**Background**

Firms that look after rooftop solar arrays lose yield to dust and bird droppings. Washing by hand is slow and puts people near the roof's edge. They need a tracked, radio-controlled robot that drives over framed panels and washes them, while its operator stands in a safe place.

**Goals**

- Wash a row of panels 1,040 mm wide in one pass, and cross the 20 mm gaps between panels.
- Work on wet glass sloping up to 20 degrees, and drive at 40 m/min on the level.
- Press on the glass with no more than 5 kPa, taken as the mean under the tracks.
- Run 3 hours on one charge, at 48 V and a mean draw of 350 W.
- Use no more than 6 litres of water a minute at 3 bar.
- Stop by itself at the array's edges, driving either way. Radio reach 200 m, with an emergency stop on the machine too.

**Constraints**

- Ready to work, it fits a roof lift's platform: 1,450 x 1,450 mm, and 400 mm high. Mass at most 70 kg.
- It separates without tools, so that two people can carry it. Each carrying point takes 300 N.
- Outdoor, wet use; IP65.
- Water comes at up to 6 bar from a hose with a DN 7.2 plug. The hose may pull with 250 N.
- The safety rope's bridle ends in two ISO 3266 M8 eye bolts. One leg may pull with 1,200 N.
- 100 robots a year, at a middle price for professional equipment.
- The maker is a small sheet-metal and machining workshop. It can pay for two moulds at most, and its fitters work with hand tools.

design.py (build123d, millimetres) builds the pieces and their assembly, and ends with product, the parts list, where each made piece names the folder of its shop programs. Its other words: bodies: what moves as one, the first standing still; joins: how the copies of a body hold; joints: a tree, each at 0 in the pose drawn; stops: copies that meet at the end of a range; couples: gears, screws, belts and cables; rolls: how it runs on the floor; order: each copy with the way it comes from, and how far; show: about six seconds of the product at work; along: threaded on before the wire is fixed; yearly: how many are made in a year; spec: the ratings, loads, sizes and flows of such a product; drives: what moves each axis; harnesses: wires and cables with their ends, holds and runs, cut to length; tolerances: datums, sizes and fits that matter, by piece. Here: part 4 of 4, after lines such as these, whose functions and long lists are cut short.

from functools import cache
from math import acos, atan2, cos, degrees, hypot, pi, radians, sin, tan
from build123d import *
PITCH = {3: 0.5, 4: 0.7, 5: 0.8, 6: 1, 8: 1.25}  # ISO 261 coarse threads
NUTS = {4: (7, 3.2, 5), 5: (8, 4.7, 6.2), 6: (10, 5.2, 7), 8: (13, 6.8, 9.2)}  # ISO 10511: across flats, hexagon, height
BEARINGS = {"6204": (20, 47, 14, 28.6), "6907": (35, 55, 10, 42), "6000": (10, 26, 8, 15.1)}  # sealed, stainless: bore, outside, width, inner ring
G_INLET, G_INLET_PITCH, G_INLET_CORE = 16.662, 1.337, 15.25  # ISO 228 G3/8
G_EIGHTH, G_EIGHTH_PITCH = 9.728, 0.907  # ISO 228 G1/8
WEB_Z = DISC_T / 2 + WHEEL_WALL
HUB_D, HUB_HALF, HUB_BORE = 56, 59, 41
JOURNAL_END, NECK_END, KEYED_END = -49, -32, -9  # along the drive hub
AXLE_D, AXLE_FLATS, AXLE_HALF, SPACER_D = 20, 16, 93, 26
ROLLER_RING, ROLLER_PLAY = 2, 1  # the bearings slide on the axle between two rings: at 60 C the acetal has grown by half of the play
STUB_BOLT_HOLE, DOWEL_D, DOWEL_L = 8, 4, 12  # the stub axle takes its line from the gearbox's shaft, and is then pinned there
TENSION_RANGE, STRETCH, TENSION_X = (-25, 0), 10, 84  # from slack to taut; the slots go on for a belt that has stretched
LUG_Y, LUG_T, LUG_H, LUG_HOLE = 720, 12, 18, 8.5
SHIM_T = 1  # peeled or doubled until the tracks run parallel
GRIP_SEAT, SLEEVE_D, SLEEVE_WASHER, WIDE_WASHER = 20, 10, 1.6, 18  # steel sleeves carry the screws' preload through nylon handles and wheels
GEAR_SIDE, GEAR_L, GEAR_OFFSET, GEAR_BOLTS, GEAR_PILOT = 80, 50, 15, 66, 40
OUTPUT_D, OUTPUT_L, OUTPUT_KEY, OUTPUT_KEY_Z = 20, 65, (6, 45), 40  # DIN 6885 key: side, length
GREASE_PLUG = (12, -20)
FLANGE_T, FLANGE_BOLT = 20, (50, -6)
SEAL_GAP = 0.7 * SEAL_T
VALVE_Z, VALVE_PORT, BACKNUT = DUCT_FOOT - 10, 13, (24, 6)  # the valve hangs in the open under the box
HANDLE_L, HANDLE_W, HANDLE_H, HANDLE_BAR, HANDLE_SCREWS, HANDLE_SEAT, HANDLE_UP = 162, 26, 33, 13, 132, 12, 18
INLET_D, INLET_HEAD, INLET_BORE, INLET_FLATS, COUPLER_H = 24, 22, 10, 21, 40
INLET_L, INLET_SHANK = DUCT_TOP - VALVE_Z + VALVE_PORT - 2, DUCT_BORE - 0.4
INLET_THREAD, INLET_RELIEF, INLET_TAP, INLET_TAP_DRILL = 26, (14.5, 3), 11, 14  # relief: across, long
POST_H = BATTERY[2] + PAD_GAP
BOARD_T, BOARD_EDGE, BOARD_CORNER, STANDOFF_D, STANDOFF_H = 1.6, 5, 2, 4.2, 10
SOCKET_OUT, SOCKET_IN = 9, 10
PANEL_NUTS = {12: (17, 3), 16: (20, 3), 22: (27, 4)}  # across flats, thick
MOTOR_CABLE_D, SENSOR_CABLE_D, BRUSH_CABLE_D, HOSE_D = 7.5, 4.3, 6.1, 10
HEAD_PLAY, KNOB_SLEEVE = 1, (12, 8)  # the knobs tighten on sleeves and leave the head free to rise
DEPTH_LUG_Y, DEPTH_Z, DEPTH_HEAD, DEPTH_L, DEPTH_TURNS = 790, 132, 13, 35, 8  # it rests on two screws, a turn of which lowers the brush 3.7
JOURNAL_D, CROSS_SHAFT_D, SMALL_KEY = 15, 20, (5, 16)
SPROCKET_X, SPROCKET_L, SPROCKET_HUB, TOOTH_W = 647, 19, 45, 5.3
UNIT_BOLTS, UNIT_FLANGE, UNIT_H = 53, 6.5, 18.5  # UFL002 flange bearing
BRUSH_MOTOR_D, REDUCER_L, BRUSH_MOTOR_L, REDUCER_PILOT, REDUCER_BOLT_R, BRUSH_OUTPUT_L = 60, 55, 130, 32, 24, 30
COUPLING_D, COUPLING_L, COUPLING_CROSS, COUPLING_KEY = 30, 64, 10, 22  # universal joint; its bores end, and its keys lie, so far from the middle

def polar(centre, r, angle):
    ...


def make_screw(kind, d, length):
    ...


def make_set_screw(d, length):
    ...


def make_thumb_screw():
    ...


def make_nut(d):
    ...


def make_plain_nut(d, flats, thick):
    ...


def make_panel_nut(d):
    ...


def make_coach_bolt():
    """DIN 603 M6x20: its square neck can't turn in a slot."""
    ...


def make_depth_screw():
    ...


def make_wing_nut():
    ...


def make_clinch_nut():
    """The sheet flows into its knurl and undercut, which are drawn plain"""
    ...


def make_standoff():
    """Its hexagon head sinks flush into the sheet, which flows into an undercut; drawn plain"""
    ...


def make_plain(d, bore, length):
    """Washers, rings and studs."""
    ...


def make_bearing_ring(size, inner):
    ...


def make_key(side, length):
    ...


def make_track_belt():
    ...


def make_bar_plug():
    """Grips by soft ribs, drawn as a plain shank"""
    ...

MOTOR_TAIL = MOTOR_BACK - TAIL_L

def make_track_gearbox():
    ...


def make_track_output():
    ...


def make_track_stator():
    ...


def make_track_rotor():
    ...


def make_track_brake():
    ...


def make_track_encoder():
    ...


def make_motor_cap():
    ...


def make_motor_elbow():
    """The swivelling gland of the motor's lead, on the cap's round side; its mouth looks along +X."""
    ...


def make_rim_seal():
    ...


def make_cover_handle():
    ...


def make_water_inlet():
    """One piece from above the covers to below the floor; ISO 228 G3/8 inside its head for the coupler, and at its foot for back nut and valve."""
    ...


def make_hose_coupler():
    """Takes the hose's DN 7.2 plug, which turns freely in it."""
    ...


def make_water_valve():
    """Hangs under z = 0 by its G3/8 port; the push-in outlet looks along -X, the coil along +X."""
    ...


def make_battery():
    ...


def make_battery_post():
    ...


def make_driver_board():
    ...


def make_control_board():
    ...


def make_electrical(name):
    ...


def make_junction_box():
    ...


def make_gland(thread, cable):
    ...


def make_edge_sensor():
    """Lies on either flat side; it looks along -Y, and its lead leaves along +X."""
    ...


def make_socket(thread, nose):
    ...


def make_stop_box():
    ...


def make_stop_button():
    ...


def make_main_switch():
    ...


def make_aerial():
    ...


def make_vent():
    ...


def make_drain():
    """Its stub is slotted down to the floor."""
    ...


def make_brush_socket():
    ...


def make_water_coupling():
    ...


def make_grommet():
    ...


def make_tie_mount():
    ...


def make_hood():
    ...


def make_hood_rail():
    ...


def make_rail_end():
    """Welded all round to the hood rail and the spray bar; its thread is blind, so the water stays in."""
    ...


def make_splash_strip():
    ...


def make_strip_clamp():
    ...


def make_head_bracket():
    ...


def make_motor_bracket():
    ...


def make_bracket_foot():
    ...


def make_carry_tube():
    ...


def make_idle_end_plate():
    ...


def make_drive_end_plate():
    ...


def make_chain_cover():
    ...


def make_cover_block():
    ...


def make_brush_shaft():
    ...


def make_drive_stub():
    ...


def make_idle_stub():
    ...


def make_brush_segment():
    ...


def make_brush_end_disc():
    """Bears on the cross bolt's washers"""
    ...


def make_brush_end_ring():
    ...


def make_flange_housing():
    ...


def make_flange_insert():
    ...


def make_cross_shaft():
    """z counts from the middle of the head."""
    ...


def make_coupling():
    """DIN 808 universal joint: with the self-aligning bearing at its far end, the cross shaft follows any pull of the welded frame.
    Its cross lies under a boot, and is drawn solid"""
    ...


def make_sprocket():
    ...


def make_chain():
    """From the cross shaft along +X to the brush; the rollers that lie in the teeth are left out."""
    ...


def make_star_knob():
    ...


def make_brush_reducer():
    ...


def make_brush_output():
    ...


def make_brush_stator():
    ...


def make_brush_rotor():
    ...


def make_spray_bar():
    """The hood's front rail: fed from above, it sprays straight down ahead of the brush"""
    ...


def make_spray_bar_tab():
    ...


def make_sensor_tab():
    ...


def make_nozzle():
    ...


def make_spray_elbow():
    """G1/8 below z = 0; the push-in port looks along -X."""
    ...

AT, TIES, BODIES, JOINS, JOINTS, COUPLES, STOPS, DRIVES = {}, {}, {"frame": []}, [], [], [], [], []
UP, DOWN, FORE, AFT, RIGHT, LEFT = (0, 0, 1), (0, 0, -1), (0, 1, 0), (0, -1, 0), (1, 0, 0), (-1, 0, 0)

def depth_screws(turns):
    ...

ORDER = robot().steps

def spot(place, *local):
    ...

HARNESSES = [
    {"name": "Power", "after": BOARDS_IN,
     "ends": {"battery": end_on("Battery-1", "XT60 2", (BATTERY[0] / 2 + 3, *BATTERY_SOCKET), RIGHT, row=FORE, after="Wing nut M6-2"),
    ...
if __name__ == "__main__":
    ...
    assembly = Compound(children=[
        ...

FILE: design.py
        *[place * make_cover_handle() for place in AT["Cover handle"]],  # Cover handle
        *[place * make_water_inlet() for place in AT["Water inlet"]],  # Water inlet
        *[place * make_driver_board() for place in AT["Driver board"]],  # Driver board
        *[place * make_control_board() for place in AT["Control board"]],  # Control board
        *[place * make_hood() for place in AT["Hood"]],  # Hood
        *[place * make_hood_rail() for place in AT["Hood rail"]],  # Hood rail
        *[place * make_splash_strip() for place in AT["Splash strip"]],  # Splash strip
        *[place * make_strip_clamp() for place in AT["Strip clamp"]],  # Strip clamp
        *[place * make_head_bracket() for place in AT["Head bracket"]],  # Head bracket
        *[place * make_motor_bracket() for place in AT["Motor bracket"]],  # Motor bracket
        *[place * make_bracket_foot() for place in AT["Bracket foot"]],  # Bracket foot
        *[place * make_carry_tube() for place in AT["Carry tube"]],  # Carry tube
        *[place * make_idle_end_plate() for place in AT["Idle end plate"]],  # Idle end plate
        *[place * make_drive_end_plate() for place in AT["Drive end plate"]],  # Drive end plate
        *[place * make_chain_cover() for place in AT["Chain cover"]],  # Chain cover
        *[place * make_cover_block() for place in AT["Cover block"]],  # Cover block
        *[place * make_brush_shaft() for place in AT["Brush shaft"]],  # Brush shaft
        *[place * make_brush_end_disc() for place in AT["Brush end disc"]],  # Brush end disc
        *[place * make_brush_end_ring() for place in AT["Brush end ring"]],  # Brush end ring
        *[place * make_drive_stub() for place in AT["Drive stub"]],  # Drive stub
        *[place * make_idle_stub() for place in AT["Idle stub"]],  # Idle stub
        *[place * make_cross_shaft() for place in AT["Cross shaft"]],  # Cross shaft
        *[place * make_spray_bar() for place in AT["Spray bar"]],  # Spray bar
        *[place * make_spray_bar_tab() for place in AT["Spray bar tab"]],  # Spray bar tab
        *[place * make_sensor_tab() for place in AT["Sensor tab"]],  # Sensor tab
        *[place * make_rail_end() for place in AT["Rail end"]],  # Rail end
        *[place * make_track_belt() for place in AT["Track belt"]],  # Track belt
        *[place * make_track_gearbox() for place in AT["Track gearbox"]],  # Track gearbox
        *[place * make_track_output() for place in AT["Track output shaft"]],  # Track output shaft
        *[place * make_track_stator() for place in AT["Track motor stator"]],  # Track motor stator
        *[place * make_track_rotor() for place in AT["Track motor rotor"]],  # Track motor rotor
        *[place * make_track_brake() for place in AT["Track brake"]],  # Track brake
        *[place * make_track_encoder() for place in AT["Track encoder"]],  # Track encoder
        *[place * make_motor_cap() for place in AT["Motor cap"]],  # Motor cap
        *[place * make_motor_elbow() for place in AT["Motor elbow gland"]],  # Motor elbow gland

        *[place * make_brush_reducer() for place in AT["Brush reducer"]],  # Brush reducer
        *[place * make_brush_output() for place in AT["Brush output shaft"]],  # Brush output shaft
        *[place * make_brush_stator() for place in AT["Brush motor stator"]],  # Brush motor stator
        *[place * make_brush_rotor() for place in AT["Brush motor rotor"]],  # Brush motor rotor
        *[place * make_bearing_ring("6204", True) for place in AT["Bearing 6204 inner"]],  # Bearing 6204 inner
        *[place * make_bearing_ring("6204", False) for place in AT["Bearing 6204 outer"]],  # Bearing 6204 outer
        *[place * make_bearing_ring("6907", True) for place in AT["Bearing 6907 inner"]],  # Bearing 6907 inner
        *[place * make_bearing_ring("6907", False) for place in AT["Bearing 6907 outer"]],  # Bearing 6907 outer
        *[place * make_bearing_ring("6000", True) for place in AT["Bearing 6000 inner"]],  # Bearing 6000 inner
        *[place * make_bearing_ring("6000", False) for place in AT["Bearing 6000 outer"]],  # Bearing 6000 outer
        *[place * make_flange_housing() for place in AT["Flange bearing housing"]],  # Flange bearing housing
        *[place * make_flange_insert() for place in AT["Flange bearing insert"]],  # Flange bearing insert
        *[place * make_sprocket() for place in AT["Sprocket"]],  # Sprocket
        *[place * make_chain() for place in AT["Chain"]],  # Chain
        *[place * make_coupling() for place in AT["Coupling"]],  # Coupling
        *[place * make_key(*OUTPUT_KEY) for place in AT["Wheel key"]],  # Wheel key
        *[place * make_key(*SMALL_KEY) for place in AT["Shaft key"]],  # Shaft key
        *[place * make_brush_segment() for place in AT["Brush segment"]],  # Brush segment
        *[place * make_star_knob() for place in AT["Star knob"]],  # Star knob
        *[place * make_plain(KNOB_SLEEVE[0], 8.1, KNOB_SLEEVE[1]) for place in AT["Knob sleeve"]],  # Knob sleeve
        *[place * make_depth_screw() for place in AT["Depth screw"]],  # Depth screw
        *[place * make_plain_nut(8, *NUTS[8][:2]) for place in AT["Jam nut M8"]],  # Jam nut M8
        *[place * make_bar_plug() for place in AT["Bar plug"]],  # Bar plug
        *[place * make_battery() for place in AT["Battery"]],  # Battery
        *[place * make_battery_post() for place in AT["Battery post, thread lock"]],  # Battery post, thread lock
        *[place * make_electrical("Main fuse") for place in AT["Main fuse"]],  # Main fuse
        *[place * make_main_switch() for place in AT["Main switch"]],  # Main switch
        *[place * make_electrical("Contactor") for place in AT["Contactor"]],  # Contactor
        *[place * make_electrical("Fuse block") for place in AT["Fuse block"]],  # Fuse block
        *[place * make_electrical("Converter") for place in AT["Converter"]],  # Converter
        *[place * make_electrical("Receiver") for place in AT["Receiver"]],  # Receiver
        *[place * make_aerial() for place in AT["Aerial"]],  # Aerial
        *[place * make_stop_button() for place in AT["Stop button"]],  # Stop button
        *[place * make_stop_box() for place in AT["Stop box"]],  # Stop box
        *[place * make_edge_sensor() for place in AT["Edge sensor"]],  # Edge sensor
        *[place * make_brush_socket() for place in AT["Brush socket"]],  # Brush socket
        *[place * make_socket(22, 17) for place in AT["Motor socket"]],  # Motor socket
        *[place * make_socket(12, 8) for place in AT["Sensor socket"]],  # Sensor socket
        *[place * make_junction_box() for place in AT["Junction box"]],  # Junction box
        *[place * make_gland(12, SENSOR_CABLE_D) for place in AT["Cable gland"]],  # Cable gland
        *[place * make_vent() for place in AT["Vent"]],  # Vent
        *[place * make_grommet() for place in AT["Grommet"]],  # Grommet
        *[place * make_tie_mount() for place in AT["Tie mount"]],  # Tie mount
        *[place * make_rim_seal() for place in AT["Rim seal"]],  # Rim seal
        *[place * make_water_valve() for place in AT["Water valve"]],  # Water valve
        *[place * make_hose_coupler() for place in AT["Hose coupler"]],  # Hose coupler
        *[place * make_plain_nut(G_INLET, *BACKNUT) for place in AT["Back nut"]],  # Back nut
        *[place * make_water_coupling() for place in AT["Water coupling"]],  # Water coupling
        *[place * make_nozzle() for place in AT["Fan nozzle"]],  # Fan nozzle
        *[place * make_panel_nut(12) for place in AT["Panel nut M12"]],  # Panel nut M12
        *[place * make_panel_nut(16) for place in AT["Panel nut M16"]],  # Panel nut M16
        *[place * make_panel_nut(22) for place in AT["Panel nut M22"]],  # Panel nut M22
        *[place * make_screw("ISO4762", 8, 80) for place in AT["Tension screw"]],  # Tension screw
        *[place * make_thumb_screw() for place in AT["Thumb screw"]],  # Thumb screw
        *[place * make_plain(16, 6.4, SEAL_GAP) for place in AT["Cover spacer"]],  # Cover spacer
        *[place * make_plain(4, 0, 12) for place in AT["Stud M4"]],  # Stud M4
        *[place * make_plain(6, 0, 16) for place in AT["Stud M6"]],  # Stud M6
        *[place * make_wing_nut() for place in AT["Wing nut M6"]],  # Wing nut M6
        *[place * make_nut(4) for place in AT["Lock nut M4"]],  # Lock nut M4
        *[place * make_nut(6) for place in AT["Lock nut M6"]],  # Lock nut M6
        *[place * make_nut(8) for place in AT["Lock nut M8"]],  # Lock nut M8
        *[place * make_set_screw(4, 4) for place in AT["Set screw M4x4"]],  # Set screw M4x4
        *[place * make_set_screw(6, 6) for place in AT["Set screw M6x6, thread lock"]],  # Set screw M6x6, thread lock
        *[place * make_spray_elbow() for place in AT["Spray elbow"]],  # Spray elbow
        *[place * make_standoff() for place in AT["Standoff M3"]],  # Standoff M3
        *[place * make_clinch_nut() for place in AT["Clinch nut M5"]],  # Clinch nut M5
        *[place * make_plain(16, 10.1, ROLLER_RING) for place in AT["Roller ring"]],  # Roller ring
        *[place * make_plain(28, 8.4, SHIM_T) for place in AT["Tube shim"]],  # Tube shim
        *[place * make_drain() for place in AT["Drain"]],  # Drain
        *[place * make_plain(SLEEVE_D, 6.4, GRIP_SEAT) for place in AT["Side handle sleeve"]],  # Side handle sleeve
        *[place * make_plain(SLEEVE_D, 6.4, HANDLE_SEAT) for place in AT["Cover handle sleeve"]],  # Cover handle sleeve
        *[place * make_plain(SLEEVE_D, 6.4, 2 * WEB_Z) for place in AT["Wheel sleeve"]],  # Wheel sleeve
        *[place * make_plain(DOWEL_D, 0, DOWEL_L) for place in AT["Dowel pin"]],  # Dowel pin
        *[place * make_plain(12, 6.4, SLEEVE_WASHER) for place in AT["Washer M6"]],  # Washer M6
        *[place * make_plain(WIDE_WASHER, 6.4, SLEEVE_WASHER) for place in AT["Wide washer M6"]],  # Wide washer M6
        *[place * make_coach_bolt() for place in AT["Coach bolt M6x20"]],  # Coach bolt M6x20
        *[place * make_screw("ISO7380", 4, 12) for place in AT["Button screw M4x12"]],  # Button screw M4x12
        *[place * make_screw("ISO7380", 4, 16) for place in AT["Button screw M4x16"]],  # Button screw M4x16
        *[place * make_screw("ISO7380", 4, 6) for place in AT["Button screw M4x6, thread lock"]],  # Button screw M4x6, thread lock
        *[place * make_screw("ISO7380", 5, 12) for place in AT["Button screw M5x12, thread lock"]],  # Button screw M5x12, thread lock
        *[place * make_screw("ISO7380", 5, 14) for place in AT["Button screw M5x14, thread lock"]],  # Button screw M5x14, thread lock
        *[place * make_screw("ISO7380", 5, 8) for place in AT["Button screw M5x8, thread lock"]],  # Button screw M5x8, thread lock
        *[place * make_screw("ISO7380", 6, 14) for place in AT["Button screw M6x14, thread lock"]],  # Button screw M6x14, thread lock
        *[place * make_screw("ISO7380", 6, 16) for place in AT["Button screw M6x16"]],  # Button screw M6x16
        *[place * make_screw("ISO7380", 6, 20) for place in AT["Button screw M6x20"]],  # Button screw M6x20
        *[place * make_screw("ISO4762", 3, 5) for place in AT["Cap screw M3x5, thread lock"]],  # Cap screw M3x5, thread lock
        *[place * make_screw("ISO4762", 3, 16) for place in AT["Cap screw M3x16, thread lock"]],  # Cap screw M3x16, thread lock
        *[place * make_screw("ISO4762", 5, 12) for place in AT["Cap screw M5x12, thread lock"]],  # Cap screw M5x12, thread lock
        *[place * make_screw("ISO4762", 6, 16) for place in AT["Cap screw M6x16, thread lock"]],  # Cap screw M6x16, thread lock
        *[place * make_screw("ISO4762", 6, 25) for place in AT["Cap screw M6x25, thread lock"]],  # Cap screw M6x25, thread lock
        *[place * make_screw("ISO4762", 6, 40) for place in AT["Cap screw M6x40"]],  # Cap screw M6x40
        *[place * make_screw("ISO4762", 6, 45) for place in AT["Cap screw M6x45"]],  # Cap screw M6x45
        *[place * make_screw("ISO4762", 6, 45) for place in AT["Cap screw M6x45, thread lock"]],  # Cap screw M6x45, thread lock
        *[place * make_screw("ISO4762", 6, 80) for place in AT["Cap screw M6x80, thread lock"]],  # Cap screw M6x80, thread lock
        *[place * make_screw("ISO4017", 6, 16) for place in AT["Hex bolt M6x16, thread lock"]],  # Hex bolt M6x16, thread lock
        *[place * make_screw("ISO4017", 8, 20) for place in AT["Hex bolt M8x20, thread lock"]],  # Hex bolt M8x20, thread lock
        *[place * make_screw("ISO4017", 8, 30) for place in AT["Hex bolt M8x30, thread lock"]],  # Hex bolt M8x30, thread lock
    ])


# ================================================================ the product
AL, AL_SHEET, AL_TUBE, STAINLESS = "aluminium 6061-T6", "aluminium 5052-H32", "aluminium 6063-T6", "stainless steel 303"
BLUE, WHITE, MOTOR_BLACK, BLACK, SILVER, STEEL = "#2430ac paint", "#eef4f8 paint", "#23242b paint", "black plastic", "aluminium", "stainless steel"
TRACK_MOTOR = "DC motor 48 V 200 W 3000 rpm with gearbox 45:1, spring brake 1 N m, magnetic encoder 48 counts, IP65"
BRUSH_MOTOR = "DC motor 48 V 180 W 3000 rpm with planetary gearbox 12:1, IP65"
STOP_STATION = "emergency stop button in a box with lead, latching, 1 NC, IP65"


def made(folder, material, finish, **more):
    return {"folder": folder, "material": material, "finish": finish, **more}


def bought(name, finish, grams, **more):
    return {"bought": name, "finish": finish, "grams": grams, **more}


def fastener(name, **more):
    return {"bought": name, "finish": STEEL, "material": "stainless steel 304", **more}


def thread(male, d, pitch, z0, z1, at=(0, 0)):
    return {"male": male, "d": d, "pitch": pitch, "from": [*at, z0], "to": [*at, z1]}


def cross_thread(d, z, r):
    return {"male": False, "d": d, "pitch": PITCH[d], "from": [0, r, z], "to": [0, JOURNAL_D / 2, z]}


def panel_nut(d, pitch):
    return bought(f"panel lock nut M{d}x{pitch}", BLACK, 1, material="PA6", threads=[thread(False, d, pitch, 0, PANEL_NUTS[d][1])])


def seats(*features, bores=()):
    """Bearing seats and journals, and bores for shafts, on a piece's Z axis, as (diameter, z)."""
    return {"general": "ISO 2768-mK",
            "features": [{"at": [0, -d / 2, z], "size": size, "ra": 0.8} for size, some in (("JS7", features), ("H7", bores)) for d, z in some]}


product = {
    "name": "Tracked solar panel cleaning robot",
    "yearly": 100,
    "pieces": {
        "Inner plate": made("inner_plate", AL_SHEET, BLUE),
        "Outer plate": made("outer_plate", AL_SHEET, BLUE),
        "Side bar": made("side_bar", AL_TUBE, BLUE),
        "Tension lug": made("tension_lug", AL, BLUE),
        "Depth lug": made("depth_lug", AL, BLUE, threads=[thread(False, 8, PITCH[8], 0, LUG_T)]),
        "Motor flange": made("motor_flange", AL, BLUE),
        "Stub axle": made("stub_axle", AL, BLUE),
        "Wheel half": made("wheel_half", "PA6-GF30", "#b2b6c2 plastic"),
        "Track sprocket": made("track_sprocket", AL, SILVER),
        "Idler disc": made("idler_disc", AL_SHEET, SILVER),
        "Tread": made("tread", "rubber CR", "#453c46 rubber"),
        "Drive hub": made("drive_hub", AL, SILVER),
        "Idler hub": made("idler_hub", AL, SILVER),
        "Idler axle": made("idler_axle", STAINLESS, STEEL, threads=[{**thread(False, 8, PITCH[8], 0, 0), "from": [-AXLE_D / 2, 0, z], "to": [AXLE_D / 2, 0, z]} for z in (-TENSION_X, TENSION_X)]),
        "Axle spacer": made("axle_spacer", AL, SILVER),
        "Road roller": made("road_roller", "acetal (POM)", "#8b909e plastic"),
        "Roller axle": made("roller_axle", STAINLESS, STEEL),
        "Hook plate": made("hook_plate", AL, SILVER),
        "Hook pin": made("hook_pin", STAINLESS, STEEL),
        "Tube clamp": made("tube_clamp", AL, SILVER),
        "Side handle end": made("side_handle_end", "PA12", BLACK),
        "Side handle tube": made("side_handle_tube", AL_TUBE, SILVER),
        "Cross tube": made("cross_tube", "stainless steel 304", STEEL),
        "Tube plug": made("tube_plug", "stainless steel 304", STEEL),
        "Tray": made("tray", AL_SHEET, WHITE),
        "Bearer": made("bearer", AL_SHEET, WHITE),
        "Bulkhead": made("bulkhead", AL_SHEET, WHITE),
        "Arch": made("arch", AL_SHEET, WHITE),
        "Inlet duct": made("inlet_duct", AL_TUBE, WHITE),
        "Union tab": made("union_tab", AL_SHEET, WHITE),
        "Stop shelf": made("stop_shelf", AL_SHEET, WHITE),
        "Handle boss": made("handle_boss", AL, WHITE),
        "Arch seal": made("arch_seal", "foam", "black rubber"),
        "Battery stop": made("battery_stop", AL_TUBE, WHITE),
        "Battery strap": made("battery_strap", AL_SHEET, BLUE),
        "Battery pad": made("battery_pad", "foam", "black rubber"),
        "Rear cover": made("rear_cover", AL_SHEET, WHITE),
        "Front cover": made("front_cover", AL_SHEET, WHITE),
        "Cover handle": made("cover_handle", "PA12", "#2732b0 plastic"),
        "Water inlet": made("water_inlet", "brass C360", "brass", threads=[thread(True, G_INLET, G_INLET_PITCH, -INLET_L, INLET_THREAD - INLET_L),
                                                                           thread(False, G_INLET, G_INLET_PITCH, INLET_HEAD, INLET_HEAD - INLET_TAP)]),
        "Driver board": made("driver_board", "FR4", "green plastic"),
        "Control board": made("control_board", "FR4", "green plastic"),
        "Hood": made("hood", AL_SHEET, WHITE),
        "Hood rail": made("hood_rail", AL_TUBE, BLUE),
        "Splash strip": made("splash_strip", "rubber EPDM", "#77737c rubber"),
        "Strip clamp": made("strip_clamp", AL_TUBE, SILVER),
        "Head bracket": made("head_bracket", AL_SHEET, BLUE),
        "Motor bracket": made("motor_bracket", AL_SHEET, BLUE),
        "Bracket foot": made("bracket_foot", AL_TUBE, BLUE),
        "Carry tube": made("carry_tube", AL_TUBE, BLUE),
        "Idle end plate": made("idle_end_plate", AL_SHEET, BLUE),
        "Drive end plate": made("drive_end_plate", AL_SHEET, BLUE),
        "Chain cover": made("chain_cover", AL_SHEET, WHITE),
        "Cover block": made("cover_block", AL, SILVER),
        "Brush shaft": made("brush_shaft", AL_TUBE, SILVER),
        "Brush end disc": made("brush_end_disc", AL_SHEET, SILVER),
        "Brush end ring": made("brush_end_ring", "foam", "black rubber"),
        "Drive stub": made("drive_stub", STAINLESS, STEEL),
        "Idle stub": made("idle_stub", STAINLESS, STEEL),
        "Cross shaft": made("cross_shaft", AL, SILVER),
        "Spray bar": made("spray_bar", AL_TUBE, BLUE),
        "Spray bar tab": made("spray_bar_tab", AL_SHEET, BLUE),
        "Sensor tab": made("sensor_tab", AL_SHEET, BLUE),
        "Rail end": made("rail_end", AL, BLUE),
        "Track belt": bought("endless corded polyurethane belt 120 x 3 x 2027 with 93 welded drive lugs", "#aeb8c6 rubber", 950, material="TPU"),
        "Track gearbox": bought(TRACK_MOTOR, MOTOR_BLACK, 680, material=AL, threads=[
            {**thread(False, 5, PITCH[5], 0, 0), "from": [i * GEAR_SIDE / 2, *GREASE_PLUG], "to": [i * (GEAR_SIDE / 2 - 10), *GREASE_PLUG]} for i in (-1, 1)]),
        "Track output shaft": bought(TRACK_MOTOR, STEEL, 335, material=STAINLESS, threads=[thread(False, 6, 1, OUTPUT_L, OUTPUT_L - 16)]),
        "Track motor stator": bought(TRACK_MOTOR, MOTOR_BLACK, 950),
        "Track motor rotor": bought(TRACK_MOTOR, "copper", 620),
        "Track brake": bought(TRACK_MOTOR, "zinc steel", 300),
        "Track encoder": bought(TRACK_MOTOR, BLACK, 15),
        "Motor cap": bought(TRACK_MOTOR, MOTOR_BLACK, 100, material=AL, threads=[thread(False, 5, 0.8, MOTOR_TAIL + 1, MOTOR_TAIL + 11, (i * 32, 0)) for i in (-1, 1)]),
        "Motor elbow gland": bought(TRACK_MOTOR, "chrome", 25),
        "Brush reducer": bought(BRUSH_MOTOR, MOTOR_BLACK, 480, threads=[thread(False, 5, 0.8, 0, -10, polar((0, 0), REDUCER_BOLT_R, 90 * k)) for k in range(4)]),
        "Brush output shaft": bought(BRUSH_MOTOR, STEEL, 220, material=STAINLESS),
        "Brush motor stator": bought(BRUSH_MOTOR, MOTOR_BLACK, 750),
        "Brush motor rotor": bought(BRUSH_MOTOR, "copper", 550),
        "Bearing 6204 inner": fastener("ball bearing 6204-2RS 20 x 47 x 14", grams=36),
        "Bearing 6204 outer": fastener("ball bearing 6204-2RS 20 x 47 x 14", grams=70),
        "Bearing 6907 inner": fastener("ball bearing 6907-2RS 35 x 55 x 10", grams=30),
        "Bearing 6907 outer": fastener("ball bearing 6907-2RS 35 x 55 x 10", grams=45),
        "Bearing 6000 inner": fastener("ball bearing 6000-2RS 10 x 26 x 8", grams=6),
        "Bearing 6000 outer": fastener("ball bearing 6000-2RS 10 x 26 x 8", grams=13),
        "Flange bearing housing": fastener("sealed self-aligning flange ball bearing unit UFL002, bore 15", grams=55),
        "Flange bearing insert": fastener("sealed self-aligning flange ball bearing unit UFL002, bore 15", grams=35, threads=[cross_thread(4, UNIT_H - 3, 11.5)]),
        "Sprocket": fastener("sprocket 06B-1, 19 teeth, hub 45 faced to 19 long, finish-bored 15 with keyway", grams=240, threads=[cross_thread(6, SPROCKET_L - 5, SPROCKET_HUB / 2)]),
        "Chain": fastener("roller chain 06B-1, 50 links", grams=195),
        "Coupling": fastener("universal joint DIN 808, 30 x 64, with boot, bored 15 with keyways", grams=220,
                             threads=[cross_thread(6, i * COUPLING_KEY, COUPLING_D / 2) for i in (-1, 1)]),
        "Wheel key": fastener("parallel key DIN 6885 A 6 x 6 x 45", grams=12),
        "Shaft key": fastener("parallel key DIN 6885 A 5 x 5 x 16", grams=3),
        "Brush segment": bought("roller brush segment 170 x 130, soft nylon bristles, square bore 30", "#a8a0ac plastic", 220, material="nylon bristles"),
        "Star knob": bought("star knob DIN 6336, 40, with stainless screw M8x20", BLACK, 30, threads=[thread(True, 8, 1.25, 0, -20)]),
        "Knob sleeve": fastener("spacer sleeve 8.1 x 12 x 8", grams=4),
        "Depth screw": fastener("stop screw M8x35 with polyurethane buffer", grams=19, threads=[thread(True, 8, 1.25, 0, -DEPTH_L)]),
        "Jam nut M8": fastener("ISO4032 M8"),
        "Bar plug": bought("ribbed plug for square tube 20 x 2", "#2732b0 plastic", 2, material="LDPE"),
        "Battery": bought("lithium battery pack 48 V 25 Ah with BMS protection, thermistor and XT60 socket, IP65", "#24262b plastic", 7000),
        "Battery post, thread lock": fastener("hexagon spacer M6 x 120, male and female", grams=82,
                                              threads=[thread(False, 6, 1, 0, 16), thread(True, 6, 1, POST_H, POST_H + 20)]),
        "Main fuse": bought("covered fuse holder with fuse 20 A 80 V DC", "#c8c8c2 plastic", 55),
        "Main switch": bought("main switch 60 V DC 50 A, IP67", "#c0281e plastic", 90, threads=[thread(True, 22, 1.5, 0, 10)]),
        "Contactor": bought("sealed DC contactor 72 V 50 A with precharge, coil 12 V 3 W", BLACK, 140),
        "Fuse block": bought("fuse block 58 V with minus bar: three fuses 10 A on one feed, one fuse 2 A on its own", "#3a3d44 plastic", 120),
        "Converter": bought("potted step-down converter 48 V to 12 V 36 W", SILVER, 90, material=AL),
        "Receiver": bought("radio receiver 868 MHz 5 V with telemetry, serial port and SMA socket", BLACK, 25),
        "Aerial": bought("right-angle panel antenna 868 MHz, IP67", BLACK, 20, threads=[thread(True, 12, 1.5, 0, -9)]),
        "Stop button": bought(STOP_STATION, "#c0281e plastic", 45),
        "Stop box": bought(STOP_STATION, "#e8c21a plastic", 70, material="PC"),
        "Edge sensor": bought("ultrasonic edge sensor 30 x 22 x 11, 20 to 250 mm, 12 V, NPN, lead with M8 plug, IP67", BLACK, 15, material="PBT-GF30"),
        "Brush socket": bought("panel socket M12 power, 63 V 16 A, IP67", "chrome", 25, threads=[thread(True, 16, 1.5, 0, -12)]),
        "Motor socket": bought("panel socket M17, 8 pins, 60 V 14 A, with leads, IP67", "chrome", 35, threads=[thread(True, 22, 1.5, 0, -SOCKET_IN)]),
        "Sensor socket": bought("panel socket M8, 3 pins, with lead, IP67", "chrome", 10, threads=[thread(True, 12, 1.5, 0, -SOCKET_IN)]),
        "Junction box": bought("junction box with motor suppression filter 60 V 10 A, IP67", "#33353b plastic", 60),
        "Cable gland": bought("cable gland M12x1.5, IP68", BLACK, 5, material="PA6", threads=[thread(True, 12, 1.5, 0, -8)]),
        "Vent": bought("membrane breather vent M12x1.5, IP67", BLACK, 3, material="PA6", threads=[thread(True, 12, 1.5, 0, -8)]),
        "Grommet": bought("grommet for a hole of 34", "black rubber", 4, material="rubber EPDM"),
        "Tie mount": bought("self-adhesive cable tie mount 19 x 19", BLACK, 1, material="PA6"),
        "Rim seal": bought("self-adhesive EPDM foam seal frame 22 x 6 with slip skin, mitred and vulcanised corners", "black rubber", 30, material="foam"),
        "Water valve": bought("angle solenoid valve 12 V 6 W, 10 bar, G3/8 in, push-in 10 out, IP67", "#2f3238 plastic", 150,
                              threads=[thread(False, G_INLET, G_INLET_PITCH, 0, -VALVE_PORT)]),
        "Hose coupler": bought("swivelling quick coupler DN 7.2, G3/8 male, straight through, 35 bar", "brass", 80,
                               threads=[thread(True, G_INLET, G_INLET_PITCH, 0, -9)]),
        "Back nut": fastener("back nut G3/8", grams=13, threads=[thread(False, G_INLET, G_INLET_PITCH, 0, BACKNUT[1])]),
        "Water coupling": bought("push-in bulkhead union for hose 10", BLACK, 14, material="acetal (POM)", threads=[thread(True, 16, 1.5, 0, -15)]),
        "Fan nozzle": bought("flat fan nozzle G1/8, 110 degrees, size 02, 0.8 l/min at 3 bar, nickel-plated brass", "nickel", 11, threads=[thread(True, G_EIGHTH, G_EIGHTH_PITCH, 0, -6.5)]),
        "Panel nut M12": panel_nut(12, 1.5),
        "Panel nut M16": panel_nut(16, 1.5),
        "Panel nut M22": panel_nut(22, 1.5),
        "Tension screw": fastener("fully threaded socket head cap screw M8x80", grams=32, threads=[thread(True, 8, 1.25, 0, -80)]),
        "Thumb screw": fastener("knurled thumb screw DIN 653 M5x14", grams=12, threads=[thread(True, 5, 0.8, 0, -14)]),
        "Cover spacer": bought("self-adhesive spacer washer 6.4 x 16 x 4.2", BLACK, 1, material="PA6"),
        "Stud M4": fastener("STUD M4x12"),
        "Stud M6": fastener("STUD M6x16"),
        "Wing nut M6": fastener("DIN315 M6"),
        "Lock nut M4": fastener("ISO10511 M4"),
        "Lock nut M6": fastener("ISO7040 M6"),
        "Lock nut M8": fastener("ISO7040 M8"),
        "Set screw M4x4": fastener("ISO4026 M4x4"),
        "Set screw M6x6, thread lock": fastener("ISO4026 M6x6"),
        "Spray elbow": bought("push-in swivel elbow G1/8 for hose 10", BLACK, 9, material="acetal (POM)", threads=[thread(True, G_EIGHTH, G_EIGHTH_PITCH, 0, -5)]),
        "Standoff M3": fastener("blind self-clinching standoff M3 x 10", grams=1, threads=[thread(False, 3, 0.5, STANDOFF_H, STANDOFF_H - 4)]),
        "Clinch nut M5": fastener("closed-end self-clinching nut M5", grams=2, threads=[thread(False, 5, 0.8, -0.9, 6.2)]),
        "Roller ring": fastener("shim ring DIN 988 10 x 16 x 2", grams=2),
        "Tube shim": fastener("laminated shim washer 8.4 x 28 x 1", grams=4),
        "Drain": bought("drain plug M12x1.5, IP66", BLACK, 3, material="PA6", threads=[thread(True, 12, 1.5, 0, -8)]),
        "Side handle sleeve": fastener("spacer sleeve 6.4 x 10 x 20", grams=7),
        "Cover handle sleeve": fastener("spacer sleeve 6.4 x 10 x 12", grams=4),
        "Wheel sleeve": fastener("spacer sleeve 6.4 x 10 x 11", grams=4),
        "Dowel pin": fastener("ISO2338 4x12"),
        "Washer M6": fastener("ISO7089 M6"),
        "Wide washer M6": fastener("wide washer ISO 7093, 6.4 x 18 x 1.6", grams=3),
        "Coach bolt M6x20": fastener("cup square bolt DIN 603 M6x20", grams=8, threads=[thread(True, 6, 1, -4, -20)]),
        "Button screw M4x12": fastener("ISO7380 M4x12"),
        "Button screw M4x16": fastener("ISO7380 M4x16"),
        "Button screw M4x6, thread lock": fastener("ISO7380 M4x6"),
        "Button screw M5x12, thread lock": fastener("ISO7380 M5x12"),
        "Button screw M5x14, thread lock": fastener("ISO7380 M5x14"),
        "Button screw M5x8, thread lock": fastener("ISO7380 M5x8"),
        "Button screw M6x14, thread lock": fastener("ISO7380 M6x14"),
        "Button screw M6x16": fastener("ISO7380 M6x16"),
        "Button screw M6x20": fastener("ISO7380 M6x20"),
        "Cap screw M3x5, thread lock": fastener("ISO4762 M3x5"),
        "Cap screw M3x16, thread lock": fastener("ISO4762 M3x16"),
        "Cap screw M5x12, thread lock": fastener("ISO4762 M5x12"),
        "Cap screw M6x16, thread lock": fastener("ISO4762 M6x16"),
        "Cap screw M6x25, thread lock": fastener("ISO4762 M6x25"),
        "Cap screw M6x40": fastener("ISO4762 M6x40"),
        "Cap screw M6x45": fastener("ISO4762 M6x45"),
        "Cap screw M6x45, thread lock": fastener("ISO4762 M6x45"),
        "Cap screw M6x80, thread lock": fastener("ISO4762 M6x80"),
        "Hex bolt M6x16, thread lock": fastener("ISO4017 M6x16"),
        "Hex bolt M8x20, thread lock": fastener("ISO4017 M8x20"),
        "Hex bolt M8x30, thread lock": fastener("ISO4017 M8x30"),
    },
    "bodies": BODIES,
    "joins": JOINS,
    "joints": JOINTS,
    "stops": STOPS,
    "couples": COUPLES,
    "drives": DRIVES,
    "rolls": {"along": FORE, "wheels": [["right track", "Wheel half-2"], ["left track", "Wheel half-6"]]},
    "harnesses": HARNESSES,
    "tolerances": {"Drive hub": seats((BEARINGS["6204"][1], HUB_HALF - 7), (BEARINGS["6907"][0], 5 - HUB_HALF), bores=[(OUTPUT_D, NECK_END + 5)]),
                   "Idler hub": seats(*[(BEARINGS["6204"][1], i * (HUB_HALF - 7)) for i in (-1, 1)]),
                   "Motor flange": seats((BEARINGS["6907"][1], FLANGE_T - 5)),
                   "together": [["Outer plate", "Stub axle"]]},
    "order": ORDER,
    "show": [{"move": {"brush float": 20, **depth_screws(4)}, "seconds": 1}, {"move": {"brush float": -5}, "seconds": 1},
             {"move": {"roll": 700, "brush drive": 2160}, "seconds": 2, "steady": True},
             {"move": {"roll": 0, "brush drive": 4320}, "seconds": 2, "steady": True}],
    "spec": {
        "grams": 58000,
        "volts": 48, "watts": 350, "run_hours": 3, "ip": 65, "use": "outdoor, wet",
        "mates": [["Hook plate-1", "M8"], ["Hook plate-3", "M8"]],
        "flows": [{"of": "water", "bar": 6, "in": spot(AT["Hose coupler"][0], 0, 0, COUPLER_H - 3), "out": spot(AT["Fan nozzle"][0], 0, 0, 4), "bore": 4}],
        "loads": [{"on": "Side handle tube-1", "newtons": 300, "way": UP}, {"on": "Cover handle-1", "newtons": 300, "way": UP},
                  {"on": "Hook plate-1", "newtons": 1200, "way": AFT},  # twice the robot's weight on one leg of the safety rope's bridle
                  {"on": "Hose coupler-1", "newtons": 250, "way": AFT}, {"on": "Carry tube-1", "newtons": 300, "way": UP}, {"in": "Spray bar-1", "bar": 6}],
    },
}
